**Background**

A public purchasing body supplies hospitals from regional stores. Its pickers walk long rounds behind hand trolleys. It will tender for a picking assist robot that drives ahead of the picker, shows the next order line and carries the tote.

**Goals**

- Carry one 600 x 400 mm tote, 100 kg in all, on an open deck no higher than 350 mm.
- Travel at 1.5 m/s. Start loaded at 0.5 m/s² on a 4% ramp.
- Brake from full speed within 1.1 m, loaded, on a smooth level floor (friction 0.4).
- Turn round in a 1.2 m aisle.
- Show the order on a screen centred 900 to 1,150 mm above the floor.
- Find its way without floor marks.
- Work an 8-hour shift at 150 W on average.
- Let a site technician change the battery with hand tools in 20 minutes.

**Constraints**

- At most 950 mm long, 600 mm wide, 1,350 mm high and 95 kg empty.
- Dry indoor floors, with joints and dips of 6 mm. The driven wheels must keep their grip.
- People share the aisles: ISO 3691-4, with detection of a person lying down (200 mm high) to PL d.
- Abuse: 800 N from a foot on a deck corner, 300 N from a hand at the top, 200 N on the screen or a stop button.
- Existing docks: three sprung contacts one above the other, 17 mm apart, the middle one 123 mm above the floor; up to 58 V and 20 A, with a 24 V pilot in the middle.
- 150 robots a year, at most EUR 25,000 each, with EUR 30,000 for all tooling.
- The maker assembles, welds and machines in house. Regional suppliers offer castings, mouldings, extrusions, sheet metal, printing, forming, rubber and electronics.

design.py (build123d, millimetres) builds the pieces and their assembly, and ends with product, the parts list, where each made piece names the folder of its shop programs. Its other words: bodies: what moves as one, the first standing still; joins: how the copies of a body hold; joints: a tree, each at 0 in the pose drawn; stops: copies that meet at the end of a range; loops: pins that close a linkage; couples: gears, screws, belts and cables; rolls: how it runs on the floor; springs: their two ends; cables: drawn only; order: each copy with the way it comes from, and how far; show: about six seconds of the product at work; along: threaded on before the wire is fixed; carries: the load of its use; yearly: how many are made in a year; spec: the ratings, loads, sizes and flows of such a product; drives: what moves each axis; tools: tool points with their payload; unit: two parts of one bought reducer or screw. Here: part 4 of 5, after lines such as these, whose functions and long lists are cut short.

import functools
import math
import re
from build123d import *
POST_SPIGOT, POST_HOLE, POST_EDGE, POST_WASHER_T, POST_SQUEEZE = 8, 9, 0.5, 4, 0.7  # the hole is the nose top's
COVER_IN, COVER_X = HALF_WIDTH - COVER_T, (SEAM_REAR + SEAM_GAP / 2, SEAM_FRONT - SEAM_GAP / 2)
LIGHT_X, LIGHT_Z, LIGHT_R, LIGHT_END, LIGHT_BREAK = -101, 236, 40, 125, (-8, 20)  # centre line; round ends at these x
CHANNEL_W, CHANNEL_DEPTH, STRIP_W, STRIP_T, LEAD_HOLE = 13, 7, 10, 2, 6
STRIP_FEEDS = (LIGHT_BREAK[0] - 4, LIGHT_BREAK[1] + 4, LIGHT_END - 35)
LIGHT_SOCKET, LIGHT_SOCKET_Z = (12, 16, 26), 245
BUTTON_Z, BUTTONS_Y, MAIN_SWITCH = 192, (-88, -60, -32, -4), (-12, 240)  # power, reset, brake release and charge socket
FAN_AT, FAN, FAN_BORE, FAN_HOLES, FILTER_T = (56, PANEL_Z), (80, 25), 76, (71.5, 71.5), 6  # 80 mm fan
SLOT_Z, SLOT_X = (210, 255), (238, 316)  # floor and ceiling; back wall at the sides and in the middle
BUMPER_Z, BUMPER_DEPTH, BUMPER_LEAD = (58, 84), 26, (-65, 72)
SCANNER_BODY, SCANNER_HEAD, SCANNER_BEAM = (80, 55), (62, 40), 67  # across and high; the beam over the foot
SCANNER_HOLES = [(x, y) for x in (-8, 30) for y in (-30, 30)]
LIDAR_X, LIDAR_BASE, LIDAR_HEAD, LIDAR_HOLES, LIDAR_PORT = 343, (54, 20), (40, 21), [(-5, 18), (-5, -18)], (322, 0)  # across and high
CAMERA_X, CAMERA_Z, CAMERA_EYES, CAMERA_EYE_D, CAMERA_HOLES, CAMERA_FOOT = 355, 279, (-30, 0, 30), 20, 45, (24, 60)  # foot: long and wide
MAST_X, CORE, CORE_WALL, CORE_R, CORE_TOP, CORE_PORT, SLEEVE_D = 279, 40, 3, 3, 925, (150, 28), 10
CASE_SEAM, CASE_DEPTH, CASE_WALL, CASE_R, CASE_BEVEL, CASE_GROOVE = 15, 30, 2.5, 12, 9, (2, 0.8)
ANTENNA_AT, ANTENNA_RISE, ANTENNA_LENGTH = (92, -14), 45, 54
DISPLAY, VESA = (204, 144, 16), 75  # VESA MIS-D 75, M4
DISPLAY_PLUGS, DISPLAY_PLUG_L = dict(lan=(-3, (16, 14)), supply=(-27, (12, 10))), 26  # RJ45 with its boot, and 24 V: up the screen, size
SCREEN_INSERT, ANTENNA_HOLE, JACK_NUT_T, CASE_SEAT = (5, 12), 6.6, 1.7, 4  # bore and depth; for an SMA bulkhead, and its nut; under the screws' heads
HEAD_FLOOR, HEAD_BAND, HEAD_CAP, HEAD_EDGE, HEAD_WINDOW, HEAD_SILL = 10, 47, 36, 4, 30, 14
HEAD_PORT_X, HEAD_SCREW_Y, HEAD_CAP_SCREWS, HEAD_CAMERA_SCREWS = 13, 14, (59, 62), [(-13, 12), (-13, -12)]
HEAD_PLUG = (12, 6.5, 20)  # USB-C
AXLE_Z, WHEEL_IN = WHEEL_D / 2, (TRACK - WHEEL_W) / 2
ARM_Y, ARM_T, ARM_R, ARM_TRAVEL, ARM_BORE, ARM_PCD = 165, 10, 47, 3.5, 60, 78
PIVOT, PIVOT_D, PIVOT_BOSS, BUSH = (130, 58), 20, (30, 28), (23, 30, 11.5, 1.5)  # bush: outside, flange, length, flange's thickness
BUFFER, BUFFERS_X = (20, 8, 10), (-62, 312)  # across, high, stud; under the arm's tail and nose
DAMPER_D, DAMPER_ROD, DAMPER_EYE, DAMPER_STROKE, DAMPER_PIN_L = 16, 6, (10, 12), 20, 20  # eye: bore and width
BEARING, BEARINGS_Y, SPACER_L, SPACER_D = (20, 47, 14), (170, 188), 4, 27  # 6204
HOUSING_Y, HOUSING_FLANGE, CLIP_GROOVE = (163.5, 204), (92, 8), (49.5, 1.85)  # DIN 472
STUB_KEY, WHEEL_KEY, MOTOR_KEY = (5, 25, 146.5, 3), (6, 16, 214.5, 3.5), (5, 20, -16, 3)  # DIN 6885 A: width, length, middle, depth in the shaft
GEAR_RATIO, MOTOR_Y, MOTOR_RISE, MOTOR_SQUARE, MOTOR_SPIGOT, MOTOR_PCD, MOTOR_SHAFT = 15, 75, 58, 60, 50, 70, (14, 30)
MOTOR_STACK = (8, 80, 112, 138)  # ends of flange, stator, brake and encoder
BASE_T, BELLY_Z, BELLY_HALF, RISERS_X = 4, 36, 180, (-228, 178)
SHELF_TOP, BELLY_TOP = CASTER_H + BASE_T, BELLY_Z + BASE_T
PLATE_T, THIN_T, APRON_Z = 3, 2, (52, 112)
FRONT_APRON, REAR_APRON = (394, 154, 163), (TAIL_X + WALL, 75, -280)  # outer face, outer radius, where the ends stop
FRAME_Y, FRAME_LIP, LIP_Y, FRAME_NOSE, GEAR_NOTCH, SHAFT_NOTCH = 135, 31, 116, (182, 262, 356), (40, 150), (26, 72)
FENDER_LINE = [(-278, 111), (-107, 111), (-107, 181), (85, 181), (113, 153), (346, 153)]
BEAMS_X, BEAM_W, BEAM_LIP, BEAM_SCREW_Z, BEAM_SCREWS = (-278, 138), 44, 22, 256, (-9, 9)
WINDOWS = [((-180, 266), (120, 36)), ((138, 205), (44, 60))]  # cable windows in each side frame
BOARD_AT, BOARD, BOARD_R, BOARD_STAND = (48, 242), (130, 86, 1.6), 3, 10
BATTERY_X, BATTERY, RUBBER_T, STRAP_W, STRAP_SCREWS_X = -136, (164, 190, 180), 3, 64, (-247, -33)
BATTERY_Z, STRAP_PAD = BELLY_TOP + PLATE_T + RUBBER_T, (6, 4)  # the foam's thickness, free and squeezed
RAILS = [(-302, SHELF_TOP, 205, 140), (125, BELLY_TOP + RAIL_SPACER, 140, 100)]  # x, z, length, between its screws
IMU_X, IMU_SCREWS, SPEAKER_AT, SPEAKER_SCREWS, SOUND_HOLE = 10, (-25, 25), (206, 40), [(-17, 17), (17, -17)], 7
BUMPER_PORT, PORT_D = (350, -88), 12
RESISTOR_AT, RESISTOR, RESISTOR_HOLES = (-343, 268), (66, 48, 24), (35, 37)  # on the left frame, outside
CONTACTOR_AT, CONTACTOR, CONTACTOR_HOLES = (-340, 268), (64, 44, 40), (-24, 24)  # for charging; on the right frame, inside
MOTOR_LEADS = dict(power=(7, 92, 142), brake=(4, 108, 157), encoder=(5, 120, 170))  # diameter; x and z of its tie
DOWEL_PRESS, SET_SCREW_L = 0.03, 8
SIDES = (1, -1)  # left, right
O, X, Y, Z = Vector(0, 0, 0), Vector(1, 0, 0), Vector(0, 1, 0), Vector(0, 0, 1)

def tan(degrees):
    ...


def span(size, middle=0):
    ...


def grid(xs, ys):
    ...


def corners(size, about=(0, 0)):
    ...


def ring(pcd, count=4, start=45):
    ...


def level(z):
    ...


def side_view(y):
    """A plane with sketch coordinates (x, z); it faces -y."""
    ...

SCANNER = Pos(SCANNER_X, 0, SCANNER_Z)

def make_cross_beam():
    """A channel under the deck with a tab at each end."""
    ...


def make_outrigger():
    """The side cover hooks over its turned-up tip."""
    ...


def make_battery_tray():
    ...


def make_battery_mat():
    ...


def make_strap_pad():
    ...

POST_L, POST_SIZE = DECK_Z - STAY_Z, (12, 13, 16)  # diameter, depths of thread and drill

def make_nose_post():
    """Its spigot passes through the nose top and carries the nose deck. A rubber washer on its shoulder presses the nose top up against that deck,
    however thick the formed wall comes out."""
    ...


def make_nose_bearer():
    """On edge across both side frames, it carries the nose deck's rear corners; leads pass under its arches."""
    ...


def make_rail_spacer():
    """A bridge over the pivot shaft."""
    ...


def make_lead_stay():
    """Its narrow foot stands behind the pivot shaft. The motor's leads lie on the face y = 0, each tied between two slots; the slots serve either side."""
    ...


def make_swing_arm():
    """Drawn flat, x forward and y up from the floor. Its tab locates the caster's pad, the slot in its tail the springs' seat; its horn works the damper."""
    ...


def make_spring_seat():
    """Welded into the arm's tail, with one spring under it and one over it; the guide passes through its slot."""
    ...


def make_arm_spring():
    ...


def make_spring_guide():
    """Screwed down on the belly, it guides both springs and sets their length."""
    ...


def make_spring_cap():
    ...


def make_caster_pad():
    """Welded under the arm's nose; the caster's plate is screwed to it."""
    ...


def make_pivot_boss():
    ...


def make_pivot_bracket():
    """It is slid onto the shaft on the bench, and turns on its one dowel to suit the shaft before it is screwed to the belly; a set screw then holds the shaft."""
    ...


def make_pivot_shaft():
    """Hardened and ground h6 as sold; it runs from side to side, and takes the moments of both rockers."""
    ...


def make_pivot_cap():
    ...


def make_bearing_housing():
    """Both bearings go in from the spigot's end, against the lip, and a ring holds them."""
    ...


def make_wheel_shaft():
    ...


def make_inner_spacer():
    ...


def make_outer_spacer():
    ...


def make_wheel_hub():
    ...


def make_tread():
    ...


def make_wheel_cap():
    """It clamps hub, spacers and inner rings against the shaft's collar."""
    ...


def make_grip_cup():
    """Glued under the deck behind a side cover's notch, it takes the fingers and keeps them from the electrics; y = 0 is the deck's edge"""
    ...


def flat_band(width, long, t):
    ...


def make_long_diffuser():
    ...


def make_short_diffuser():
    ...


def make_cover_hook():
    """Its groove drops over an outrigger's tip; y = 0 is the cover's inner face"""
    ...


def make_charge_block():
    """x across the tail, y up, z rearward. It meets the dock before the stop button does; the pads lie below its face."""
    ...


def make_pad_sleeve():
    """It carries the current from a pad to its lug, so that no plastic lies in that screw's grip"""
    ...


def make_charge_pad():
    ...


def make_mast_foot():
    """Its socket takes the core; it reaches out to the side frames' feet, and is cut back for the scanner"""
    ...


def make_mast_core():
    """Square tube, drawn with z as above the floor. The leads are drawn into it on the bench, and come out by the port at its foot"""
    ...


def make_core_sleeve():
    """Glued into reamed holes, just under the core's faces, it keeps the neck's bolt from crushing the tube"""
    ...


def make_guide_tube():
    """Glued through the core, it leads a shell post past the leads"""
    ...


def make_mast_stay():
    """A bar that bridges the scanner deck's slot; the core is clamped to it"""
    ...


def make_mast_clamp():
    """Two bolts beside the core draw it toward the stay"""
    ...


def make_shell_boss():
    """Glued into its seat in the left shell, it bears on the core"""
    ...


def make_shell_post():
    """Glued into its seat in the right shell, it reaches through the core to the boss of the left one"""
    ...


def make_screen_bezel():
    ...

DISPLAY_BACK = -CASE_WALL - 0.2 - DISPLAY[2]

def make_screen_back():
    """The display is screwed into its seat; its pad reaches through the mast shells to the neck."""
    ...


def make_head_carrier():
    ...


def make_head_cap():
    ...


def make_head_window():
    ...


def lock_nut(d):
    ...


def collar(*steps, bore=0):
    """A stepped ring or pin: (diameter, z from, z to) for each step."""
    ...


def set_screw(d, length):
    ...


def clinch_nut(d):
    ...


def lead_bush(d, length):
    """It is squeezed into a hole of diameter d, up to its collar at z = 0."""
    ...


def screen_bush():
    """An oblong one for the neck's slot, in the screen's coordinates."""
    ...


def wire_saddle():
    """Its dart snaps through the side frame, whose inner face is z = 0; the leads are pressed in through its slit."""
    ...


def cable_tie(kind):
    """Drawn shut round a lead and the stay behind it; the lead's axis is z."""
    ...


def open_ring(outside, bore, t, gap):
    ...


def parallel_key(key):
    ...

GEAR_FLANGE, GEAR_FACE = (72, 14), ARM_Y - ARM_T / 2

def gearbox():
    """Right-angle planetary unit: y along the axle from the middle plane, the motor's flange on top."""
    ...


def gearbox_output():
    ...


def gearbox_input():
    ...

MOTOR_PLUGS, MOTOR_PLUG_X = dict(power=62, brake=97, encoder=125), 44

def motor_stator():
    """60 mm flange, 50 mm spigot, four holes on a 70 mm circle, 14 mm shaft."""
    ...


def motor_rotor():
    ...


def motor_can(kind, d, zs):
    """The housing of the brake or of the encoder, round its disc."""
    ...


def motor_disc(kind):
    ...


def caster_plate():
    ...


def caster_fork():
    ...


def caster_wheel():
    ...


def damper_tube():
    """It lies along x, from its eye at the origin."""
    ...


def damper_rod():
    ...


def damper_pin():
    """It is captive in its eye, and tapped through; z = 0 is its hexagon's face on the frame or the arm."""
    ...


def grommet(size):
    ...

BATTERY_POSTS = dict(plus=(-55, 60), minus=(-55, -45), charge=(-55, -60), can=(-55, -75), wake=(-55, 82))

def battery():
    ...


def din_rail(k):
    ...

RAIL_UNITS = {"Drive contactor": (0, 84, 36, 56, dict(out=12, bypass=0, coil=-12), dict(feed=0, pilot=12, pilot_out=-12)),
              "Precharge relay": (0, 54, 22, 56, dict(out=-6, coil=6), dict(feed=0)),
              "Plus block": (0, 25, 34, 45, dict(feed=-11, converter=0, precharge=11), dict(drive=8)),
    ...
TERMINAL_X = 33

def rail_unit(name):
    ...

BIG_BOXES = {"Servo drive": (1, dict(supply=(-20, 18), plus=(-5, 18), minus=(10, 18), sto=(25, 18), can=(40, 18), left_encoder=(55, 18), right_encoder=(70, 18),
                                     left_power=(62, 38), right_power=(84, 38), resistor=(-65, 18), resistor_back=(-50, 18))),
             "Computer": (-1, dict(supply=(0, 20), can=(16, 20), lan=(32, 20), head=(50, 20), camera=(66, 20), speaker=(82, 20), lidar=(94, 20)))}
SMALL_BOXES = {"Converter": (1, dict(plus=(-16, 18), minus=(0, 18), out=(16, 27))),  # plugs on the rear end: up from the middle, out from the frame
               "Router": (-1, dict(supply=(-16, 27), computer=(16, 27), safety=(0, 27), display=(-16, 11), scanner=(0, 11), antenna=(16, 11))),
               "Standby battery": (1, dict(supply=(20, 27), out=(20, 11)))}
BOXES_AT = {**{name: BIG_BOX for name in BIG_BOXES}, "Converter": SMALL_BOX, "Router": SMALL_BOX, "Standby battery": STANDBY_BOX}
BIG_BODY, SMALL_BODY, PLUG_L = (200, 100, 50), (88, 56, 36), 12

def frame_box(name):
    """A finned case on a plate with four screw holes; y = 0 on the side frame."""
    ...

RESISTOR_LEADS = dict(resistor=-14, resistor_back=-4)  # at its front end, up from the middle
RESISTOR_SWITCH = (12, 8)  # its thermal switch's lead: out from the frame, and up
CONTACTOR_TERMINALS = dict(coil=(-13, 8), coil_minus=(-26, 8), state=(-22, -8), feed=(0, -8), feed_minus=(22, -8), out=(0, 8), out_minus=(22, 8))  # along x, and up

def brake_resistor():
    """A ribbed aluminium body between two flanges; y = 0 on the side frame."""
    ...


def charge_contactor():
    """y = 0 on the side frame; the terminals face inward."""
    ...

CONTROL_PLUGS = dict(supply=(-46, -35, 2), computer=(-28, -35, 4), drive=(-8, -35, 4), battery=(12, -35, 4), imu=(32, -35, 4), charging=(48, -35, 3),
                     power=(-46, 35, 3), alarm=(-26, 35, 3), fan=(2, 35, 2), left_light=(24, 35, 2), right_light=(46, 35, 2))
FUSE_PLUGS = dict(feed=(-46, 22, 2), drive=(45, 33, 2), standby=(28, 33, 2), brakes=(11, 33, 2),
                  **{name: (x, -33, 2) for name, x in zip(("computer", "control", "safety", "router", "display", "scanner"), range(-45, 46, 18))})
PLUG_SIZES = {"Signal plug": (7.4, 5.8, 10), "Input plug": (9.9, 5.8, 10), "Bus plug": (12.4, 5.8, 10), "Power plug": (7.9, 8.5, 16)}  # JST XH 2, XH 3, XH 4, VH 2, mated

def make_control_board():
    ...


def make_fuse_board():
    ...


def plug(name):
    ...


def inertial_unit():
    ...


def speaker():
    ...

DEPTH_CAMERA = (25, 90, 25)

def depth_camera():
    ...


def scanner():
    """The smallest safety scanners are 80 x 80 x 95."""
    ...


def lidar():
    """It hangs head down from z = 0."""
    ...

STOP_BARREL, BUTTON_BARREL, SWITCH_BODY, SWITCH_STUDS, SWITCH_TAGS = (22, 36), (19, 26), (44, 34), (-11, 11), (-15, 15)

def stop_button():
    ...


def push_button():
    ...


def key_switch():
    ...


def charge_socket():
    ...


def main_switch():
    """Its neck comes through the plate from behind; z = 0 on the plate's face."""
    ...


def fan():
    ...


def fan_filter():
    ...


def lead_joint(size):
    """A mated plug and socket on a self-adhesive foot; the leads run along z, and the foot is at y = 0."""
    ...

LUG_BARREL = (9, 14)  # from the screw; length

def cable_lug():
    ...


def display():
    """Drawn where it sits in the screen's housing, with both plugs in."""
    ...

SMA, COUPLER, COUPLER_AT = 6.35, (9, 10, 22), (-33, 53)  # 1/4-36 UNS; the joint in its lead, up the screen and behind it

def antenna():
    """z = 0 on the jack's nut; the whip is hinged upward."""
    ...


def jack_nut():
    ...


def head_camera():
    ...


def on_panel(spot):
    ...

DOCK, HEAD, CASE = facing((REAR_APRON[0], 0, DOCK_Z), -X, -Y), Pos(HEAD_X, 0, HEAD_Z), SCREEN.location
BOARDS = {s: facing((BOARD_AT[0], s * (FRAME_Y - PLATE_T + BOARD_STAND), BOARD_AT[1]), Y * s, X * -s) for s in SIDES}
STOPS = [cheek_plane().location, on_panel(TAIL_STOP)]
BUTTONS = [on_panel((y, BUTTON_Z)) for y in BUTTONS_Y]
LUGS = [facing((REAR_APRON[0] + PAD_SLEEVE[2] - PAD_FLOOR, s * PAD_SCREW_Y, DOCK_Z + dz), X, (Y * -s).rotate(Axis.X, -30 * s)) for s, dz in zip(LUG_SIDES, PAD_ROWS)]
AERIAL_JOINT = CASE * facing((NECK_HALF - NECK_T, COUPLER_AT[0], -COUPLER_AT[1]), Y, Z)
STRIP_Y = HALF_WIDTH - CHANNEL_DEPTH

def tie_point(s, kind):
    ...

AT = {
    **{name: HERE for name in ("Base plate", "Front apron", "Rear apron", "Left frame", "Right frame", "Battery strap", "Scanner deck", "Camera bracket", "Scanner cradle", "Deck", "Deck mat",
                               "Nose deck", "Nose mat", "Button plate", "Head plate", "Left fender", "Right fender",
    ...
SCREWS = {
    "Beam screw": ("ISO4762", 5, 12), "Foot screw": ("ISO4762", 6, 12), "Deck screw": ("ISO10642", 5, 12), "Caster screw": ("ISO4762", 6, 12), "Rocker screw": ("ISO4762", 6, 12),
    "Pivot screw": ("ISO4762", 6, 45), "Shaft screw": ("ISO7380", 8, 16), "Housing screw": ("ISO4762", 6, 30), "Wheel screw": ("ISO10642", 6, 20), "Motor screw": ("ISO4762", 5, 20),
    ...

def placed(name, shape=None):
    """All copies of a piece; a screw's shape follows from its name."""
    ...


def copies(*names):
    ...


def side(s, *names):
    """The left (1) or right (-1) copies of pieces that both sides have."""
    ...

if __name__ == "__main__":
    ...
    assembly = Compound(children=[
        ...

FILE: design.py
        *placed("Cross beam", make_cross_beam()),  # Cross beam
        *placed("Outrigger", make_outrigger()),  # Outrigger
        *placed("Beam nut", clinch_nut(5)),  # Beam nut
        *placed("Beam screw"),  # Beam screw
        *placed("Foot nut", clinch_nut(6)),  # Foot nut
        *placed("Foot screw"),  # Foot screw
        *placed("Frame dowel", collar((5, 0, 8))),  # Frame dowel
        *placed("Deck nut", clinch_nut(5)),  # Deck nut
        *placed("Deck screw"),  # Deck screw
        *placed("Grip cup", make_grip_cup()),  # Grip cup
        *placed("Wide grommet", grommet(WINDOWS[0][1])),  # Wide grommet
        *placed("Tall grommet", grommet(WINDOWS[1][1])),  # Tall grommet
        *placed("Wire saddle", wire_saddle()),  # Wire saddle
        *placed("Edge bush", lead_bush(PORT_D, BASE_T)),  # Edge bush
        *placed("Lidar bush", lead_bush(PORT_D, PLATE_T)),  # Lidar bush
        *placed("Screen bush", screen_bush()),  # Screen bush
        *placed("Core bush", lead_bush(CORE_PORT[1], CORE_WALL)),  # Core bush
        *placed("Lead stay", make_lead_stay()),  # Lead stay
        *placed("Lead stay screw"),  # Lead stay screw
        *placed("Power tie", cable_tie("power")),  # Power tie
        *placed("Brake tie", cable_tie("brake")),  # Brake tie
        *placed("Encoder tie", cable_tie("encoder")),  # Encoder tie
        *placed("Caster nut", clinch_nut(6)),  # Caster nut
        *placed("Pivot nut", clinch_nut(6)),  # Pivot nut
        *placed("Strap nut", clinch_nut(6)),  # Strap nut
        *placed("Buffer nut", clinch_nut(6)),  # Buffer nut
        *placed("Guide nut", clinch_nut(6)),  # Guide nut
        *placed("Box nut", clinch_nut(4)),  # Box nut
        *placed("Standby nut", clinch_nut(4)),  # Standby nut
        *placed("Resistor nut", clinch_nut(4)),  # Resistor nut
        *placed("Ledge nut", clinch_nut(5)),  # Ledge nut
        *placed("Nose nut", clinch_nut(4)),  # Nose nut
        *placed("Cover nut", clinch_nut(4)),  # Cover nut
        *placed("Tail nut", clinch_nut(4)),  # Tail nut
        *placed("Plate nut", clinch_nut(4)),  # Plate nut
        *placed("Block nut", clinch_nut(5)),  # Block nut
        *placed("Stay nut", clinch_nut(6)),  # Stay nut
        *placed("Caster plate", caster_plate()),  # Caster plate
        *placed("Caster fork", caster_fork()),  # Caster fork
        *placed("Caster wheel", caster_wheel()),  # Caster wheel
        *placed("Caster screw"),  # Caster screw
        *placed("Rocker screw"),  # Rocker screw
        *placed("Pivot bracket", make_pivot_bracket()),  # Pivot bracket
        *placed("Pivot dowel", collar((5, 0, 8))),  # Pivot dowel
        *placed("Pivot screw"),  # Pivot screw
        *placed("Pivot set screw", set_screw(6, SET_SCREW_L)),  # Pivot set screw
        *placed("Pivot shaft", make_pivot_shaft()),  # Pivot shaft
        *placed("Pivot cap", make_pivot_cap()),  # Pivot cap
        *placed("Shaft screw"),  # Shaft screw
        *placed("Arm buffer", collar((BUFFER[0], 0, BUFFER[1]), (6, -BUFFER[2], 0))),  # Arm buffer
        *placed("Swing arm", make_swing_arm()),  # Swing arm
        *placed("Caster pad", make_caster_pad()),  # Caster pad
        *placed("Spring seat", make_spring_seat()),  # Spring seat
        *placed("Arm spring", make_arm_spring()),  # Arm spring
        *placed("Spring guide", make_spring_guide()),  # Spring guide
        *placed("Spring cap", make_spring_cap()),  # Spring cap
        *placed("Guide screw"),  # Guide screw
        *placed("Damper tube", damper_tube()),  # Damper tube
        *placed("Damper rod", damper_rod()),  # Damper rod
        *placed("Damper pin", damper_pin()),  # Damper pin
        *placed("Damper screw"),  # Damper screw
        *placed("Pivot boss", make_pivot_boss()),  # Pivot boss
        *placed("Pivot bush", collar((BUSH[0], BUSH[3] - BUSH[2], 0), (BUSH[1], 0, BUSH[3]), bore=PIVOT_D + 0.04)),  # Pivot bush
        *placed("Bearing housing", make_bearing_housing()),  # Bearing housing
        *placed("Housing screw"),  # Housing screw
        *placed("Outer ring", collar((BEARING[1], 0, BEARING[2]), bore=29.2)),  # Outer ring
        *placed("Inner ring", collar((28.6, 0, BEARING[2]), bore=BEARING[0])),  # Inner ring
        *placed("Outer spacer", make_outer_spacer()),  # Outer spacer
        *placed("Inner spacer", make_inner_spacer()),  # Inner spacer
        *placed("Bearing clip", open_ring(CLIP_GROOVE[0], 41.5, 1.75, 8)),  # Bearing clip
        *placed("Wheel shaft", make_wheel_shaft()),  # Wheel shaft
        *placed("Stub key", parallel_key(STUB_KEY)),  # Stub key
        *placed("Wheel key", parallel_key(WHEEL_KEY)),  # Wheel key
        *placed("Wheel hub", make_wheel_hub()),  # Wheel hub
        *placed("Tread", make_tread()),  # Tread
        *placed("Wheel cap", make_wheel_cap()),  # Wheel cap
        *placed("Wheel screw"),  # Wheel screw
        *placed("Gearbox", gearbox()),  # Gearbox
        *placed("Gearbox output", gearbox_output()),  # Gearbox output
        *placed("Gearbox input", gearbox_input()),  # Gearbox input
        *placed("Motor stator", motor_stator()),  # Motor stator
        *placed("Motor rotor", motor_rotor()),  # Motor rotor
        *placed("Motor brake", motor_can("brake", 58, MOTOR_STACK[1:3])),  # Motor brake
        *placed("Brake disc", motor_disc("brake")),  # Brake disc
        *placed("Motor encoder", motor_can("encoder", 54, MOTOR_STACK[2:4])),  # Motor encoder
        *placed("Encoder disc", motor_disc("encoder")),  # Encoder disc
        *placed("Motor key", parallel_key(MOTOR_KEY)),  # Motor key
        *placed("Motor screw"),  # Motor screw
        *placed("Battery tray", make_battery_tray()),  # Battery tray
        *placed("Battery mat", make_battery_mat()),  # Battery mat
        *placed("Battery", battery()),  # Battery
        *placed("Strap pad", make_strap_pad()),  # Strap pad
        *placed("Strap screw"),  # Strap screw
        *placed("Long rail", din_rail(0)),  # Long rail
        *placed("Short rail", din_rail(1)),  # Short rail
        *placed("Rail spacer", make_rail_spacer()),  # Rail spacer
        *placed("Spacer screw"),  # Spacer screw
        *placed("Rail screw"),  # Rail screw
        *placed("Drive contactor", rail_unit("Drive contactor")),  # Drive contactor
        *placed("Precharge relay", rail_unit("Precharge relay")),  # Precharge relay
        *placed("Plus block", rail_unit("Plus block")),  # Plus block
        *placed("Minus block", rail_unit("Minus block")),  # Minus block
        *placed("Breaker", rail_unit("Breaker")),  # Breaker
        *placed("Charge diode", rail_unit("Charge diode")),  # Charge diode
        *placed("Safety controller", rail_unit("Safety controller")),  # Safety controller
        *placed("Brake relay", rail_unit("Brake relay")),  # Brake relay
        *placed("Servo drive", frame_box("Servo drive")),  # Servo drive
        *placed("Computer", frame_box("Computer")),  # Computer
        *placed("Converter", frame_box("Converter")),  # Converter
        *placed("Router", frame_box("Router")),  # Router
        *placed("Standby battery", frame_box("Standby battery")),  # Standby battery
        *placed("Box screw"),  # Box screw
        *placed("Standby screw"),  # Standby screw
        *placed("Brake resistor", brake_resistor()),  # Brake resistor
        *placed("Resistor screw"),  # Resistor screw
        *placed("Charge contactor", charge_contactor()),  # Charge contactor
        *placed("Contactor screw"),  # Contactor screw
        *placed("Fuse board", make_fuse_board()),  # Fuse board
        *placed("Control board", make_control_board()),  # Control board
        *placed("Board standoff", collar((4.2, 0, BOARD_STAND), bore=3)),  # Board standoff
        *placed("Board screw"),  # Board screw
        *placed("Power plug", plug("Power plug")),  # Power plug
        *placed("Signal plug", plug("Signal plug")),  # Signal plug
        *placed("Input plug", plug("Input plug")),  # Input plug
        *placed("Bus plug", plug("Bus plug")),  # Bus plug
        *placed("Inertial unit", inertial_unit()),  # Inertial unit
        *placed("Inertial screw"),  # Inertial screw
        *placed("Speaker", speaker()),  # Speaker
        *placed("Speaker screw"),  # Speaker screw
        *placed("Depth camera", depth_camera()),  # Depth camera
        *placed("Camera screw"),  # Camera screw
        *placed("Bracket screw"),  # Bracket screw
        *placed("Lidar", lidar()),  # Lidar
        *placed("Scanner", scanner()),  # Scanner
        *placed("Scanner screw"),  # Scanner screw
        *placed("Cradle screw"),  # Cradle screw
        *placed("Jack screw", set_screw(5, SET_SCREW_L)),  # Jack screw
        *placed("Ledge screw"),  # Ledge screw
        *placed("Nose bearer", make_nose_bearer()),  # Nose bearer
        *placed("Bearer screw"),  # Bearer screw
        *placed("Nose post", make_nose_post()),  # Nose post
        *placed("Post washer", collar((POST_SIZE[0], 0, POST_WASHER_T), bore=POST_SPIGOT)),  # Post washer
        *placed("Post screw"),  # Post screw
        *placed("Top screw"),  # Top screw
        *placed("Nose screw"),  # Nose screw
        *placed("End cap insert", collar((5, -8, 0), bore=4)),  # End cap insert
        *placed("End cap screw"),  # End cap screw
        *placed("Stop button", stop_button()),  # Stop button
        *placed("Stop nut", collar((28, -5, 0), bore=STOP_BARREL[0])),  # Stop nut
        *placed("Power button", push_button()),  # Power button
        *placed("Reset button", push_button()),  # Reset button
        *placed("Release switch", key_switch()),  # Release switch
        *placed("Charge socket", charge_socket()),  # Charge socket
        *placed("Button nut", collar((24, -4, 0), bore=BUTTON_BARREL[0])),  # Button nut
        *placed("Main switch", main_switch()),  # Main switch
        *placed("Switch nut", collar((30, 0, 4), bore=STOP_BARREL[0])),  # Switch nut
        *placed("Fan", fan()),  # Fan
        *placed("Fan filter", fan_filter()),  # Fan filter
        *placed("Fan screw"),  # Fan screw
        *placed("Tail screw"),  # Tail screw
        *placed("Plate screw"),  # Plate screw
        *placed("Charge block", make_charge_block()),  # Charge block
        *placed("Charge pad", make_charge_pad()),  # Charge pad
        *placed("Pad sleeve", make_pad_sleeve()),  # Pad sleeve
        *placed("Cable lug", cable_lug()),  # Cable lug
        *placed("Pad screw"),  # Pad screw
        *placed("Block screw"),  # Block screw
        *placed("Cover hook", make_cover_hook()),  # Cover hook
        *placed("Cover screw"),  # Cover screw
        *placed("Long strip", flat_band(STRIP_W, True, STRIP_T)),  # Long strip
        *placed("Short strip", flat_band(STRIP_W, False, STRIP_T)),  # Short strip
        *placed("Light socket", lead_joint(LIGHT_SOCKET)),  # Light socket
        *placed("Long diffuser", make_long_diffuser()),  # Long diffuser
        *placed("Short diffuser", make_short_diffuser()),  # Short diffuser
        *placed("Mast foot", make_mast_foot()),  # Mast foot
        *placed("Mast core", make_mast_core()),  # Mast core
        *placed("Core sleeve", make_core_sleeve()),  # Core sleeve
        *placed("Guide tube", make_guide_tube()),  # Guide tube
        *placed("Mast dowel", collar((6, 0, 14))),  # Mast dowel
        *placed("Mast bolt"),  # Mast bolt
        *placed("Mast nut", lock_nut(8)),  # Mast nut
        *placed("Mast stay", make_mast_stay()),  # Mast stay
        *placed("Stay screw"),  # Stay screw
        *placed("Mast clamp", make_mast_clamp()),  # Mast clamp
        *placed("Core bolt"),  # Core bolt
        *placed("Neck bolt"),  # Neck bolt
        *placed("Neck nut", lock_nut(6)),  # Neck nut
        *placed("Shell boss", make_shell_boss()),  # Shell boss
        *placed("Shell post", make_shell_post()),  # Shell post
        *placed("Shell insert", collar((5, -8, 0), bore=4)),  # Shell insert
        *placed("Shell screw"),  # Shell screw
        *placed("Screen bezel", make_screen_bezel()),  # Screen bezel
        *placed("Screen back", make_screen_back()),  # Screen back
        *placed("Display", display()),  # Display
        *placed("Display screw"),  # Display screw
        *placed("Bezel insert", collar((4, -5, 0), bore=3)),  # Bezel insert
        *placed("Bezel screw"),  # Bezel screw
        *placed("Screen insert", collar((5, -8, 0), bore=4)),  # Screen insert
        *placed("Screen screw"),  # Screen screw
        *placed("Antenna jack", collar((9, -CASE_WALL - 7, -CASE_WALL), (SMA, -CASE_WALL, JACK_NUT_T + 5))),  # Antenna jack
        *placed("Jack nut", jack_nut()),  # Jack nut
        *placed("Aerial coupler", lead_joint(COUPLER)),  # Aerial coupler
        *placed("Antenna", antenna()),  # Antenna
        *placed("Head carrier", make_head_carrier()),  # Head carrier
        *placed("Head cap", make_head_cap()),  # Head cap
        *placed("Head camera", head_camera()),  # Head camera
        *placed("Head window", make_head_window()),  # Head window
        *placed("Lens screw"),  # Lens screw
        *placed("Cap screw"),  # Cap screw
        *placed("Head screw"),  # Head screw
    ])


# Harness
# The end of a lead is a list of points, from its contact outward. Along the side frames the leads lie in the wire saddles; the ties that
# bundle them in between are left out
BEND = 3.5  # a lead's bend radius, in diameters
RED, BLACK, ORANGE, GREY, YELLOW, BLUE, GREEN = (f"{colour} rubber" for colour in ("red", "black", "orange", "grey", "yellow", "blue", "green"))
CORE_LANES, CORE_ENTRY = (11, 8), {1: -5, -1: 2}  # the corners of the mast core; how far over the port's middle the front and rear leads come in


def pole(name, aside=0):
    x, y = BATTERY_POSTS[name]
    return [Vector(BATTERY_X + x - 14, y + aside, BATTERY_Z + BATTERY[2] + 8)]


def terminal(unit, name):
    rail, y, _, high, front, rear = RAIL_UNITS[unit]
    x, z, *_ = RAILS[rail]
    return [Vector(x + (TERMINAL_X if name in front else -TERMINAL_X), y + (front | rear)[name], z + high)]


def socket(box, name):
    (s, plugs), (x, z) = (BIG_BOXES | SMALL_BOXES)[box], BOXES_AT[box]
    along, y = plugs[name][0], s * (FRAME_Y + plugs[name][1])
    return [Vector(x + along, y, z + BIG_BODY[1] / 2 + PLUG_L) if box in BIG_BOXES else Vector(x - SMALL_BODY[0] / 2 - PLUG_L, y, z + along)]


def within(place, *points):
    return [(place * Pos(*point)).position for point in points]


def fused(name):
    return within(BOARDS[1], (*FUSE_PLUGS[name][:2], BOARD[2] + PLUG_SIZES["Power plug"][2]))


def control(name):
    return within(BOARDS[-1], (*CONTROL_PLUGS[name][:2], BOARD[2] + PLUG_SIZES["Bus plug"][2]))


def lug(k):
    return within(LUGS[k], (LUG_BARREL[0], 0, LUG_BARREL[1]))


def button(k, across=0, up=0):
    return within(BUTTONS[k], (across, up, -BUTTON_BARREL[1]))


def stud(k):
    return within(on_panel(MAIN_SWITCH), (0, SWITCH_STUDS[k], -PLATE_T - SWITCH_BODY[1] - PLUG_L))


def tag(k):
    return within(on_panel(MAIN_SWITCH), (SWITCH_TAGS[k], 0, -PLATE_T - SWITCH_BODY[1] - PLUG_L))


def charging(name, along=0, up=0):
    x, z = CONTACTOR_TERMINALS[name]
    return within(AT["Charge contactor"][0], (x + along, CONTACTOR[2], z + up))


def resistor_lead(name):
    return within(AT["Brake resistor"][0], (RESISTOR[0] / 2, BIG_BOXES["Servo drive"][1][name][1], RESISTOR_LEADS[name]))


def strip(s, k, aside=0):
    return [Vector(STRIP_FEEDS[k] + aside, s * STRIP_Y, LIGHT_Z + LIGHT_R)]


def light_socket(s, end, aside=0):
    return [Vector(STRIP_FEEDS[2] + aside, s * (COVER_IN - LIGHT_SOCKET[1] / 2), LIGHT_SOCKET_Z + end * LIGHT_SOCKET[2] / 2)]


def light_loop(s):
    """A loop that lies on the fender lets the side cover come away far enough to be unplugged."""
    (plug,), z, (rear, front) = light_socket(s, -1), FENDER_LINE[2][1] + 4, (-45, -25)
    return [plug, *[Vector(x, y, z) for x, y in ((plug.X, plug.Y), (rear, plug.Y), (rear, plug.Y - 30 * s), (front, plug.Y - 30 * s))]]


def scanner_lead(s, x):
    return within(SCANNER, (x, s * SCANNER_BODY[0] / 2, SCANNER_BODY[1] - 7))


def down_mast(ahead, s):
    x, y, z = MAST_X + ahead * CORE_LANES[0], s * CORE_LANES[1], CORE_PORT[0] + CORE_ENTRY[ahead]
    return [Vector(x, y, CORE_TOP - 7), Vector(x, y, z), Vector(MAST_X - CORE, y, z)]


def from_display(name, back, ahead, s):
    return within(CASE, *[(0, DISPLAY_PLUGS[name][0], z) for z in (DISPLAY_BACK - DISPLAY_PLUG_L, -back)]) + down_mast(ahead, s)


def aerial_joint(*along):
    return within(AERIAL_JOINT, *[(0, -COUPLER[1] / 2, z) for z in along])


JACK_LEAD = within(CASE, (ANTENNA_AT[0] - 4.5, ANTENNA_AT[1], DISPLAY_BACK - 5), *[(0, ANTENNA_AT[1], z) for z in (DISPLAY_BACK - 5, -COUPLER_AT[1])])
AERIAL = aerial_joint(-COUPLER[2] / 2, -45) + down_mast(-1, -1)
HEAD_LEAD = within(HEAD, (HEAD_PORT_X, 0, HEAD_FLOOR - HEAD_PLUG[2]), (HEAD_PORT_X, 0, -50)) + down_mast(1, 1)
NOSE_STOP_LEAD, TAIL_STOP_LEAD = within(STOPS[0], (0, 0, -STOP_BARREL[1]), (0, 0, -STOP_BARREL[1] - 28)), within(STOPS[1], (0, 0, -STOP_BARREL[1]))
EDGE_LEAD = [Vector(FRONT_APRON[0], *BUMPER_LEAD), Vector(FRONT_APRON[0] - 16, *BUMPER_LEAD), Vector(*BUMPER_PORT, BUMPER_LEAD[1]), Vector(*BUMPER_PORT, SHELF_TOP + 2)]
CAMERA_LEAD, IMU_LEAD, SPEAKER_LEAD = [Vector(CAMERA_X + 12, -DEPTH_CAMERA[1] / 2, CAMERA_Z)], [Vector(IMU_X, 0, BELLY_TOP + 30)], [Vector(*SPEAKER_AT, SHELF_TOP + 20)]

FAN_LEAD, LIDAR_LEAD = within(AT["Fan"][0], (-35, 27, FAN[1])), [Vector(*LIDAR_PORT, SLOT_Z[1])]
THERMAL_LEAD = within(AT["Brake resistor"][0], (RESISTOR[0] / 2, *RESISTOR_SWITCH))


def lead(d, colour, start, way, end):
    """way names the corners between the ends: "z190" runs on to z = 190, "x" to the far end's x, "x50y" to both at once."""
    points = list(start)
    for move in way.split():
        to = dict(re.findall(r"([xyz])([-.\d]*)", move))
        points.append(Vector(*[float(to[axis] or there) if axis in to else here for axis, here, there in zip("xyz", points[-1], end[-1])]))
    points += end[::-1]
    ways = [(b - a).normalized() for a, b in zip(points, points[1:])]
    through = [(points[0], ways[0])]
    for corner, before, after in zip(points[1:], ways, ways[1:]):
        if before.get_angle(after) > 1:
            reach = BEND * d * tan(before.get_angle(after) / 2)
            through += [(corner - before * reach, before), (corner + after * reach, after)]
    return {"d": d, "finish": colour, "through": [["frame", *point] for point in [*through, (points[-1], ways[-1])]]}


def motor_lead(colour, s, kind, way, end):
    """It hangs free in a bow from the motor's plug to a tie near the arm's pivot, so the arm's travel hardly moves it."""
    at = Vector(MOTOR_PLUG_X, s * MOTOR_Y, AXLE_Z + MOTOR_RISE + MOTOR_PLUGS[kind])
    cable = lead(MOTOR_LEADS[kind][0], colour, [tie_point(s, kind)], way, end)
    return {**cable, "through": [[f"{'left' if s > 0 else 'right'} arm", at, X], *cable["through"]]}


CABLES = [
    # Battery, main switch, breaker and 48 V rail
    lead(5, RED, pole("plus"), "x-225 x-240z x-270 y", stud(1)),
    lead(5, RED, stud(0), "x-310 x-295y x", terminal("Breaker", "plus")),
    lead(5, BLACK, pole("minus"), "x", terminal("Breaker", "minus")),
    lead(5, RED, terminal("Breaker", "plus_out"), "z179 x-370 y x", terminal("Plus block", "feed")),
    lead(5, BLACK, terminal("Breaker", "minus_out"), "z179 y", terminal("Minus block", "feed")),
    lead(5, RED, terminal("Plus block", "drive"), "z179 y", terminal("Drive contactor", "feed")),
    lead(5, RED, terminal("Drive contactor", "out"), "z259 x y", socket("Servo drive", "plus")),
    lead(5, BLACK, terminal("Minus block", "drive"), "z169 x-260z184 z219 y117 x z254 y", socket("Servo drive", "minus")),
    *[lead(3, BLACK, resistor_lead(name), "x", socket("Servo drive", name)) for name in RESISTOR_LEADS],
    lead(3, RED, terminal("Plus block", "precharge"), "z164 yz179 z199 x-330 z174 xz164", terminal("Precharge relay", "feed")),
    lead(3, RED, terminal("Precharge relay", "out"), "z174 y", terminal("Drive contactor", "bypass")),
    lead(3, RED, terminal("Plus block", "converter"), "z194 x-265z204 z219 y127 x105 z x130 y", socket("Converter", "plus")),
    lead(3, BLACK, terminal("Minus block", "converter"), "z164 x-260z174 z239 y127 x130 z y", socket("Converter", "minus")),
    # Charging
    lead(4, RED, lug(0), "x-365 z174 y x", terminal("Charge diode", "pad")),
    lead(4, BLACK, lug(2), "x-365 y z174 x", terminal("Charge diode", "pad_minus")),
    lead(5, BLACK, button(3), "x y", terminal("Charge diode", "socket")),
    lead(4, RED, terminal("Charge diode", "out"), "z x", charging("feed")),
    lead(4, BLACK, terminal("Charge diode", "minus"), "z x", charging("feed_minus")),
    lead(4, RED, charging("out"), "y x-235 z", pole("charge", 3)),
    lead(4, BLACK, charging("out_minus"), "y x-235 z", pole("charge", -3)),
    lead(2.5, GREY, lug(1), "x-360 z174 y x", terminal("Charge diode", "pad_pilot")),
    lead(2.5, GREY, terminal("Charge diode", "pilot"), "z x-320 y", tag(1)),
    lead(2.5, GREY, tag(0), "x y", terminal("Drive contactor", "pilot")),
    lead(2.5, GREY, terminal("Drive contactor", "pilot_out"), "z176 x z", charging("coil")),
    lead(2.5, BLACK, charging("coil_minus"), "y-81 xz", charging("feed_minus", -4, -3)),
    lead(2.5, GREY, charging("state"), "y-81 z209 y-127 x120 z189 y-167 x z", control("charging")),
    lead(3, GREY, terminal("Charge diode", "alarm"), "z x-230 y-172 x", control("alarm")),
    # Motors
    motor_lead(ORANGE, 1, "power", "z94 x150 z144 y117z174 z214 x z264 y", socket("Servo drive", "left_power")),
    motor_lead(ORANGE, -1, "power", "z114 x165 z219 y122 x z269 y", socket("Servo drive", "right_power")),
    motor_lead(BLACK, 1, "brake", "z139 x140 x150y92 x190 z174 y x", terminal("Brake relay", "left")),
    motor_lead(BLACK, -1, "brake", "z139 x145 y-107 z179 y x", terminal("Brake relay", "right")),
    motor_lead(GREEN, 1, "encoder", "z149 x z184 y", terminal("Safety controller", "left_encoder")),
    motor_lead(GREEN, -1, "encoder", "z144 x y-127 z179 y", terminal("Safety controller", "right_encoder")),
    lead(5, GREEN, terminal("Safety controller", "left_loop"), "z209 y62 x70y82 y112 x z254 y", socket("Servo drive", "left_encoder")),
    lead(5, GREEN, terminal("Safety controller", "right_loop"), "z179 x120z199 z229 y112 x z264 y", socket("Servo drive", "right_encoder")),
    # 24 V rail, two cores each
    lead(5, BLACK, socket("Converter", "out"), "x y197 z", fused("feed")),
    lead(4, BLACK, fused("computer"), "y177 x125 y147 y132z229 y-127 x z259 y", socket("Computer", "supply")),
    lead(4, BLACK, fused("drive"), "y187 x y", socket("Servo drive", "supply")),
    lead(4, BLACK, fused("control"), "y177 y192z229 y217 x140 y-187 x65 x45z x", control("supply")),
    lead(4, BLACK, fused("safety"), "y182 x135 y132 xy112 y", terminal("Safety controller", "supply")),
    lead(4, BLACK, fused("router"), "y177 y187z199 y207 x125 y-127 y-142z y", socket("Router", "supply")),
    lead(4, BLACK, fused("display"), "y187 x150 y127 x175y107 y z", from_display("supply", 63, -1, 1)),
    lead(4, BLACK, fused("scanner"), "y192 x95 x105z204 x135 y127 z x", scanner_lead(1, -28)),
    lead(4, BLACK, fused("brakes"), "y177 z229 x135 y z194 xz174", terminal("Brake relay", "supply")),
    lead(4, BLACK, fused("standby"), "y192 x-90 x-110z x-135 y", socket("Standby battery", "supply")),
    # Brake release
    lead(4, BLACK, socket("Standby battery", "out"), "x-155 x-165z259 x-190 y112 z224 x-340 y z", button(2, -4, -3)),
    lead(4, BLACK, button(2, 0, 5), "x-335 z229 y-122 x60 z184 y x", terminal("Brake relay", "release")),
    lead(4, YELLOW, button(2, 4, -3), "x-350 x-330z214 x-305 y-112 x z184 y", terminal("Safety controller", "release")),
    # Stop circuit, two channels each
    lead(4, YELLOW, NOSE_STOP_LEAD, "x240 y-58 x214z266 x z194 yz174", terminal("Safety controller", "nose")),
    lead(4, YELLOW, TAIL_STOP_LEAD, "x-335 y-112 x110 y z194 xz179", terminal("Safety controller", "tail")),
    lead(4, YELLOW, EDGE_LEAD, "z144 x305 y z174 x", terminal("Safety controller", "edge")),
    lead(5, YELLOW, scanner_lead(-1, -28), "y-60 z179 y x", terminal("Safety controller", "scanner")),
    lead(4, YELLOW, button(1), "x-345 x-330z209 x-305 y-112 x80 y z179 xz169", terminal("Safety controller", "reset")),
    lead(4, YELLOW, terminal("Safety controller", "coil"), "z179 x60 y122 z209 x-260 y z179 xz169", terminal("Drive contactor", "coil")),
    lead(3, YELLOW, terminal("Safety controller", "precharge"), "z179 x65 y117 z209 x-250 y z184 xz169", terminal("Precharge relay", "coil")),
    lead(3, YELLOW, terminal("Safety controller", "resistor"), "z179 x110z194 z234 y122 x-132 z y", THERMAL_LEAD),
    lead(4, YELLOW, terminal("Safety controller", "sto"), "z174 x60 y127 z214 x-170 x-180y122 x z254 y", socket("Servo drive", "sto")),
    lead(4, YELLOW, terminal("Safety controller", "brake"), "z174 x215 y42 x185 x175y x", terminal("Brake relay", "coil")),
    # Control board: CAN, power button, fan and lights
    lead(4, GREY, control("computer"), "y-187 z244 x y", socket("Computer", "can")),
    lead(4, GREY, control("drive"), "y-172 x80 x95z224 x125 y112 x-155 x-165y107 x z254 y", socket("Servo drive", "can")),
    lead(4, GREY, control("battery"), "y-172 z254 x-220 y-112 y-97z y", pole("can")),
    lead(4, GREY, control("imu"), "y-172 x125 y x", IMU_LEAD),
    lead(3, GREY, control("power"), "y-167 x-130 y-112 z239 x-350 z y", button(0, 0, -4)),
    lead(3, GREY, button(0, 0, 4), "x-335 y z", pole("wake")),
    lead(3, GREY, control("fan"), "y-167 z254 x-200 y-117 z224 x-330 y z", FAN_LEAD),
    lead(4, GREY, control("left_light"), "y-197 z229 x145 y z", light_loop(1)),
    lead(4, GREY, control("right_light"), "y z", light_loop(-1)),
    *[lead(2, colour, strip(s, 2, aside), "y", light_socket(s, 1, aside)) for s in SIDES for colour, aside in ((RED, 1.2), (BLACK, -1.2))],
    *[lead(4, GREY, strip(s, 1), f"y{216 * s} x", strip(s, 0)) for s in SIDES],
    # Ethernet, USB, sound and aerial
    lead(5, BLUE, socket("Computer", "lan"), "z254 y-117 z x125 y", socket("Router", "computer")),
    lead(5, BLUE, socket("Router", "display"), "x130 y-107 x180 z y", from_display("lan", 64, 1, -1)),
    lead(5, BLUE, socket("Router", "scanner"), "x130 z239 y-182 z189 y-112 x z", scanner_lead(-1, -20)),
    lead(5, BLUE, socket("Router", "safety"), "x130 y-62 xy-42 y", terminal("Safety controller", "lan")),
    lead(4, BLACK, socket("Computer", "head"), "z264 y-127 z234 x175 z y", HEAD_LEAD),
    lead(4, BLACK, socket("Computer", "camera"), "z264 y-122 z234 x175 z266 y-78 x300 x335z x", CAMERA_LEAD),
    lead(3, BLACK, socket("Computer", "lidar"), "z264 y-117 x-105 z239 x165 z266 y-68 x y", LIDAR_LEAD),
    lead(3, BLACK, socket("Computer", "speaker"), "z259 y-117 z234 x175 z164 x y", SPEAKER_LEAD),
    lead(2, BLACK, socket("Router", "antenna"), "x145 y-127 x170 z y", AERIAL),
    lead(2, BLACK, JACK_LEAD, "", aerial_joint(COUPLER[2] / 2, ANTENNA_AT[1] - COUPLER_AT[0])),
]

MADE = {
    ("mild steel S235", "dark grey paint"): ["Base plate", "Front apron", "Rear apron", "Left frame", "Right frame", "Battery tray"],
    ("steel DC01", "dark grey paint"): ["Left fender", "Right fender"],
    ("mild steel S235", "black paint"): ["Scanner deck"],
    ("mild steel S235", "zinc steel"): ["Outrigger", "Pivot bracket", "Pivot cap", "Swing arm", "Caster pad", "Pivot boss", "Battery strap", "Camera bracket", "Neck", "Head plate",
                                        "Spring seat", "Spring guide", "Spring cap", "Scanner cradle"],
    ("steel DC01", "zinc steel"): ["Cross beam", "Lead stay", "Rail spacer"],
    ("spring steel", "blackened steel"): ["Arm spring"],
    ("alloy steel 42CrMo4", "blackened steel"): ["Wheel shaft"],
    ("steel C45", "blackened steel"): ["Inner spacer", "Outer spacer"],
    ("hardened shaft steel", "steel"): ["Pivot shaft"],
    ("aluminium 6061-T6", "aluminium"): ["Bearing housing", "Wheel cap", "Nose post", "Mast foot", "Mast core", "Core sleeve", "Guide tube", "Mast stay", "Mast clamp", "Wheel hub",
                                         "Nose bearer"],
    ("aluminium 6061-T6", "#1a1b20 paint"): ["Head carrier"],
    ("aluminium 5052-H32", "#7d828a paint"): ["Deck", "Nose deck"],
    ("aluminium 5052-H32", "aluminium"): ["Button plate"],
    ("copper", "nickel"): ["Charge pad"],
    ("brass C360", "nickel"): ["Pad sleeve"],
    ("acetal (POM)", "black plastic"): ["Charge block"],
    ("ABS", "#ece8e0 paint"): ["Left cover", "Right cover", "Tail cover"],
    ("ABS", "white plastic"): ["Cover hook"],
    ("ABS", "#1a1b20 plastic"): ["Nose cover", "Nose top", "Left mast shell", "Right mast shell", "Shell boss", "Shell post", "Screen back", "Head cap"],
    ("PA12", "#1a1b20 paint"): ["Screen bezel", "Left end cap", "Right end cap"],
    ("PA12", "white plastic"): ["Grip cup"],
    ("acrylic", "#58b4ff plastic"): ["Long diffuser", "Short diffuser"],
    ("PC", "#4a4e54 plastic"): ["Head window"],
    ("rubber NBR", "#b4aaa4 rubber"): ["Tread"],
    ("rubber NBR", "#7d828a rubber"): ["Deck mat", "Nose mat"],
    ("rubber EPDM", "black rubber"): ["Battery mat"],
    ("foam", "black rubber"): ["Strap pad", "Mast gasket"],
    ("FR4", "green plastic"): ["Control board", "Fuse board"],
}
CLINCHED = {4: ("Box", "Standby", "Resistor", "Nose", "Cover", "Tail", "Plate"), 5: ("Beam", "Deck", "Ledge", "Block"), 6: ("Foot", "Caster", "Pivot", "Buffer", "Guide", "Strap", "Stay")}
STANDARD = {
    **{name: f"{standard} M{d}x{length}" for name, (standard, d, length) in SCREWS.items()},
    **{f"{name} nut": f"CLINCH M{d}" for d, names in CLINCHED.items() for name in names},
    "Board standoff": f"STANDOFF M3x{BOARD_STAND}", "Mast nut": "ISO7040 M8", "Neck nut": "ISO7040 M6", "Jack screw": f"ISO4026 M5x{SET_SCREW_L}",
    "Pivot dowel": "ISO2338 5x8", "Mast dowel": "ISO2338 6x14", "Frame dowel": "ISO2338 5x8", "Pivot set screw": f"ISO4026 M6x{SET_SCREW_L}",
    "Outer ring": "BEARING 6204", "Inner ring": "BEARING 6204", "End cap insert": "INSERT M4x8", "Shell insert": "INSERT M4x8", "Screen insert": "INSERT M4x8", "Bezel insert": "INSERT M3x5",
}
SCREW_FINISH = {"Deck screw": "#7d828a paint",
                **dict.fromkeys(("Top screw", "Cover screw", "Nose screw", "Shell screw", "Post screw", "Display screw", "Bezel screw", "Cap screw", "Lens screw"), "blackened steel")}
MOTOR = "servo motor 48 V 250 W 0.8 N m 3000 rpm, 60 mm flange, with 24 V spring brake (0.5 N m, 500 J a stop) and safety-rated sin/cos encoder"
GEARBOX = "right-angle planetary gearbox 15:1, hollow output 16 mm"
CASTER = "swivel caster 75 mm, antistatic polyurethane (10 megohm at most), 80 kg"
DAMPER = "hydraulic damper, 16 mm tube, 20 mm stroke, adjustable to 800 N both ways, with pinned eyes"
PUSH_BUTTON = "push button switch 19 mm 24 V, two poles"


def unit(name, material, finish, grams, *threads, **more):
    return {"bought": name, "material": material, "finish": finish, "grams": grams, **({"threads": [t for some in threads for t in some]} if threads else {}), **more}


def threads(d, plane, spots, depth, pitch=None, male=False):
    return [{"male": male, "d": d, "pitch": pitch or {3: 0.5, 4: 0.7, 5: 0.8, 6: 1}[d],
             "from": plane.from_local_coords((*spot, 0)), "to": plane.from_local_coords((*spot, depth))} for spot in spots]


MIDDLE, TIES = [(0, 0)], [f"{kind.title()} tie" for kind in MOTOR_LEADS]
BOUGHT = {
    "Motor stator": unit(MOTOR, "aluminium", "black paint", 850), "Motor rotor": unit(MOTOR, "steel", "steel", 330),
    "Motor brake": unit(MOTOR, "steel", "blackened steel", 380), "Brake disc": unit(MOTOR, "steel", "steel", 35),
    "Motor encoder": unit(MOTOR, "plastic", "#b02820 plastic", 90), "Encoder disc": unit(MOTOR, "glass", "steel", 5),
    "Gearbox": unit(GEARBOX, "aluminium", "aluminium", 1350, threads(6, side_view(GEAR_FACE), ring(ARM_PCD), GEAR_FLANGE[1]),
                    threads(5, level(MOTOR_RISE), [(x, MOTOR_Y + y) for x, y in ring(MOTOR_PCD)], -14)),
    "Gearbox output": unit(GEARBOX, "steel", "steel", 520), "Gearbox input": unit(GEARBOX, "steel", "steel", 110),
    "Motor key": unit("parallel key DIN 6885 A 5x5x20", "steel", "steel", 4), "Stub key": unit("parallel key DIN 6885 A 5x5x25", "steel", "steel", 5),
    "Wheel key": unit("parallel key DIN 6885 A 6x6x16", "steel", "steel", 4), "Bearing clip": unit("retaining ring DIN 472 47x1.75", "spring steel", "blackened steel", 7, flexible=True),
    "Pivot bush": unit("flanged plain bush 20x23x11.5, PTFE lined", "bronze", "brass", 12),
    "Arm buffer": unit("rubber buffer 20x8 with M6 stud", "rubber", "black rubber", 9, threads(6, Plane.XY, MIDDLE, -BUFFER[2], male=True)),
    "Damper tube": unit(DAMPER, "steel", "black paint", 75), "Damper rod": unit(DAMPER, "steel", "chrome", 30),
    "Damper pin": unit(DAMPER, "steel", "zinc steel", 13, threads(6, Plane.XY, MIDDLE, DAMPER_PIN_L)),
    "Caster plate": unit(CASTER, "steel", "zinc steel", 320), "Caster fork": unit(CASTER, "steel", "zinc steel", 260), "Caster wheel": unit(CASTER, "polyurethane", "#b4aaa4 plastic", 170),
    "Battery": unit("lithium-ion battery pack 50.4 V 30 Ah with protection board, fuse, thermistor, wake input, CAN and a charge port with its own 25 A fuse", "steel", "#2a4f8f paint", 16000),
    "Long rail": unit("DIN rail 35x7.5, 205 long", "steel", "zinc steel", 70), "Short rail": unit("DIN rail 35x7.5, 140 long", "steel", "zinc steel", 48),
    "Breaker": unit("DC circuit breaker 2-pole 80 V 40 A", "plastic", "light grey plastic", 240),
    "Main switch": unit("battery isolator switch 80 V 100 A with removable key and an auxiliary contact that breaks first", "plastic", "black plastic", 130,
                        threads(STOP_BARREL[0], level(-PLATE_T), MIDDLE, PLATE_T + 6, 1, True)),
    "Switch nut": unit("panel nut M22x1 of the isolator", "plastic", "black plastic", 3, threads(STOP_BARREL[0], Plane.XY, MIDDLE, 4, 1)),
    "Drive contactor": unit("DC contactor 80 V 63 A with two mirror contacts, coil 24 V", "plastic", "dark grey plastic", 260),
    "Charge contactor": unit("DC contactor 2-pole 80 V 30 A with auxiliary contact, coil 24 V", "plastic", "dark grey plastic", 190, threads(4, Plane.XZ, grid(CONTACTOR_HOLES, [0]), -9)),
    "Brake resistor": unit("braking resistor 4.7 ohm in an aluminium case, 2 kJ a stop, with a thermal switch that opens at 100 C", "aluminium", "#c8a040 paint", 120),
    "Precharge relay": unit("precharge relay 80 V 2 A with 47 ohm resistor, coil 24 V", "plastic", "light grey plastic", 110),
    "Charge diode": unit("ideal diode module 80 V 2 x 20 A with two pilot diodes and alarm contact", "aluminium", "aluminium", 310),
    "Plus block": unit("distribution terminal block 80 A with fused taps of 2 A and 7.5 A", "plastic", "#c0281e plastic", 120),
    "Minus block": unit("distribution terminal block 80 A", "plastic", "#2050b0 plastic", 80),
    "Safety controller": unit("safety controller 24 V 6 W, two channels, with delayed outputs, speed monitor for two encoders and Ethernet", "plastic", "#e0c020 plastic", 520),
    "Brake relay": unit("force-guided relay module 24 V 3 A, two channels, with release input", "plastic", "#e0c020 plastic", 190),
    "Standby battery": unit("NiMH standby battery 24 V 0.7 Ah with charger and fuse", "aluminium", "dark grey paint", 380),
    "Servo drive": unit("two-axis servo drive 48 V 2 x 20 A with 24 V logic supply, brake chopper, quick-stop input and safe torque off", "aluminium", "black paint", 1100),
    "Fan": unit("fan 24 V 3 W, 80x80x25", "plastic", "black plastic", 85, threads(4, Plane.XY, corners(FAN_HOLES), FAN[1])),
    "Fan filter": unit("guard with filter mat for an 80 mm fan", "plastic", "black plastic", 20),
    "Computer": unit("fanless navigation computer 24 V 45 W", "aluminium", "aluminium", 1400), "Converter": unit("DC-DC converter 48 V to 24 V 200 W", "aluminium", "aluminium", 450),
    "Router": unit("wireless router 24 V 5 W", "aluminium", "dark grey paint", 280),
    "Inertial unit": unit("inertial sensor unit 5 V", "aluminium", "#d06a18 paint", 60), "Speaker": unit("speaker 8 ohm 3 W", "plastic", "black plastic", 45),
    "Depth camera": unit("depth camera USB 5 V 2 W", "aluminium", "dark grey paint", 75, threads(3, Plane.YZ, grid(span(CAMERA_HOLES), [0]), 6)),
    "Scanner": unit("safety laser scanner 24 V 6 W, PL d, with switched fields", "aluminium", "black paint", 800, threads(5, Plane.XY, SCANNER_HOLES, 9)),
    "Lidar": unit("navigation lidar USB 5 V 2 W, 25 m", "plastic", "black plastic", 110, threads(4, Plane.XY, LIDAR_HOLES, -8)),
    "Head camera": unit("four-lens camera module USB 5 V 3 W", "aluminium", "black paint", 110, threads(3, Plane.XY, HEAD_CAMERA_SCREWS, 8)),
    "Display": unit("9 inch touch panel display 24 V 10 W, VESA 75", "glass", "#b48cc8 plastic", 650, threads(4, level(DISPLAY_BACK), corners((VESA, VESA)), 7)),
    "Antenna": unit("hinged whip antenna 2.4 and 5 GHz, SMA", "plastic", "black plastic", 10, threads(SMA, Plane.XY, MIDDLE, 6, 0.7)),
    "Antenna jack": unit("SMA bulkhead jack", "brass", "brass", 5, threads(SMA, level(-CASE_WALL), MIDDLE, CASE_WALL + JACK_NUT_T + 5, 0.7, True)),
    "Jack nut": unit("SMA bulkhead nut 1/4-36", "brass", "brass", 0.4, threads(SMA, Plane.XY, MIDDLE, JACK_NUT_T, 0.7)),
    "Stop button": unit("emergency stop button 22 mm, two normally closed contacts", "plastic", "#c0282a plastic", 45, threads(STOP_BARREL[0], Plane.XY, MIDDLE, -STOP_BARREL[1], 1, True)),
    "Stop nut": unit("panel nut M22x1", "plastic", "black plastic", 3, threads(STOP_BARREL[0], Plane.XY, MIDDLE, -5, 1)),
    **{name: unit(kind, "stainless steel", "stainless steel", 20, threads(BUTTON_BARREL[0], Plane.XY, MIDDLE, -BUTTON_BARREL[1], 1, True))
       for name, kind in (("Power button", PUSH_BUTTON), ("Reset button", PUSH_BUTTON), ("Release switch", "key switch 19 mm 24 V 2 A, maintained, three poles"),
                          ("Charge socket", "panel socket 19 mm 60 V 10 A, two poles and a pilot, for a portable charger"))},
    "Button nut": unit("panel nut M19x1", "brass", "nickel", 5, threads(BUTTON_BARREL[0], Plane.XY, MIDDLE, -4, 1)),
    "Switching edge": unit("safety switching edge 26x26, self-adhesive", "rubber", "black rubber", 400),
    "Long strip": unit("side-bend LED strip 24 V 4 W, blue, self-adhesive", "plastic", "#58b4ff plastic", 14),
    "Short strip": unit("side-bend LED strip 24 V 1 W, blue, self-adhesive", "plastic", "#58b4ff plastic", 3),
    "Light socket": unit("locking plug and socket, 2-way, 3 A, on a self-adhesive foot", "plastic", "white plastic", 4),
    "Aerial coupler": unit("SMA coupler on a self-adhesive foot", "brass", "brass", 7),
    **{name: unit(f"edge grommet {w}x{h} for 3 mm sheet", "rubber", "black rubber", 8) for name, (_, (w, h)) in zip(("Wide grommet", "Tall grommet"), WINDOWS)},
    "Post washer": unit(f"rubber washer {POST_SPIGOT}x{POST_SIZE[0]}x{POST_WASHER_T}, EPDM 70 Shore A", "rubber", "black rubber", 0.3),
    "Screen bush": unit("push-in oblong grommet for a 22x44 slot", "rubber", "black rubber", 2),
    "Wire saddle": unit("push-in wire saddle 36x22 for a 4.8 mm hole", "PA6", "white plastic", 1.5, flexible=True),
    **{f"{name} bush": unit(f"push-in cable grommet for a {d} mm hole", "rubber", "black rubber", 1)
       for name, d in (("Edge", PORT_D), ("Lidar", PORT_D), ("Core", CORE_PORT[1]))},
    **{name: unit("cable tie 3.6 x 100", "PA6", "black plastic", 0.5, flexible=True) for name in TIES},
    "Cable lug": unit("ring terminal M5, angled, 6 mm2", "copper", "tin", 4),
    "Power plug": unit("JST VH header and plug, 2-way, 10 A", "plastic", "white plastic", 2), "Signal plug": unit("JST XH header and plug, 2-way, 3 A", "plastic", "white plastic", 1),
    "Input plug": unit("JST XH header and plug, 3-way, 3 A", "plastic", "white plastic", 1), "Bus plug": unit("JST XH header and plug, 4-way, 3 A", "plastic", "white plastic", 1),
}
SIDE_NAME = {1: "left", -1: "right"}
CASTER_NAMES = [f"{end} {SIDE_NAME[s]} caster" for end in ("front", "rear") for s in SIDES]


def one(s, name):
    return side(s, name)[0]


def joined(how, *pairs):
    """Each pair is some copies, and the one copy or as many copies that they are joined to."""
    return [[a, b, how] for some, to in pairs for a, b in zip(some, to if len(to) > 1 else to * len(some))]


def side_joins(s):
    hand = SIDE_NAME[s].title()
    frame, cover = copies(f"{hand} frame"), copies(f"{hand} cover")
    return [
        *joined("weld", (side(s, "Pivot boss", "Caster pad", "Spring seat"), side(s, "Swing arm")), (copies(f"{hand} fender"), frame)),  # the fender is stitched
        *joined("press", (side(s, "Deck nut", "Box nut", "Ledge nut", "Nose nut", "Plate nut", "Board standoff"), frame), (side(s, "Pivot bush"), side(s, "Pivot boss")),
                (side(s, "Inner ring"), side(s, "Wheel shaft")), (side(s, "Tail nut"), copies("Rear apron") + frame),
                (side(s, "Cover nut"), copies("Rear apron", "Front apron")), (side(s, "End cap insert"), copies(f"{hand} end cap")),
                (side(s, "Beam nut"), [beam for beam in copies("Cross beam") for _ in BEAM_SCREWS])),
        *joined("snap", (side(s, "Wide grommet", "Tall grommet", "Wire saddle"), frame)),
        *joined("tie", (side(s, *TIES), side(s, "Lead stay"))),
        *joined("overmould", (side(s, "Tread"), side(s, "Wheel hub"))),
        *joined("glue", (side(s, "Cover hook", "Long strip", "Short strip", "Long diffuser", "Short diffuser", "Light socket"), cover),
                (side(s, "Wheel screw"), side(s, "Wheel shaft"))),  # the wheel's screw has thread locker
    ]


def caster(k, *parts):
    return [f"Caster {part}-{k + 1}" for part in parts or ("plate", "fork", "wheel")]
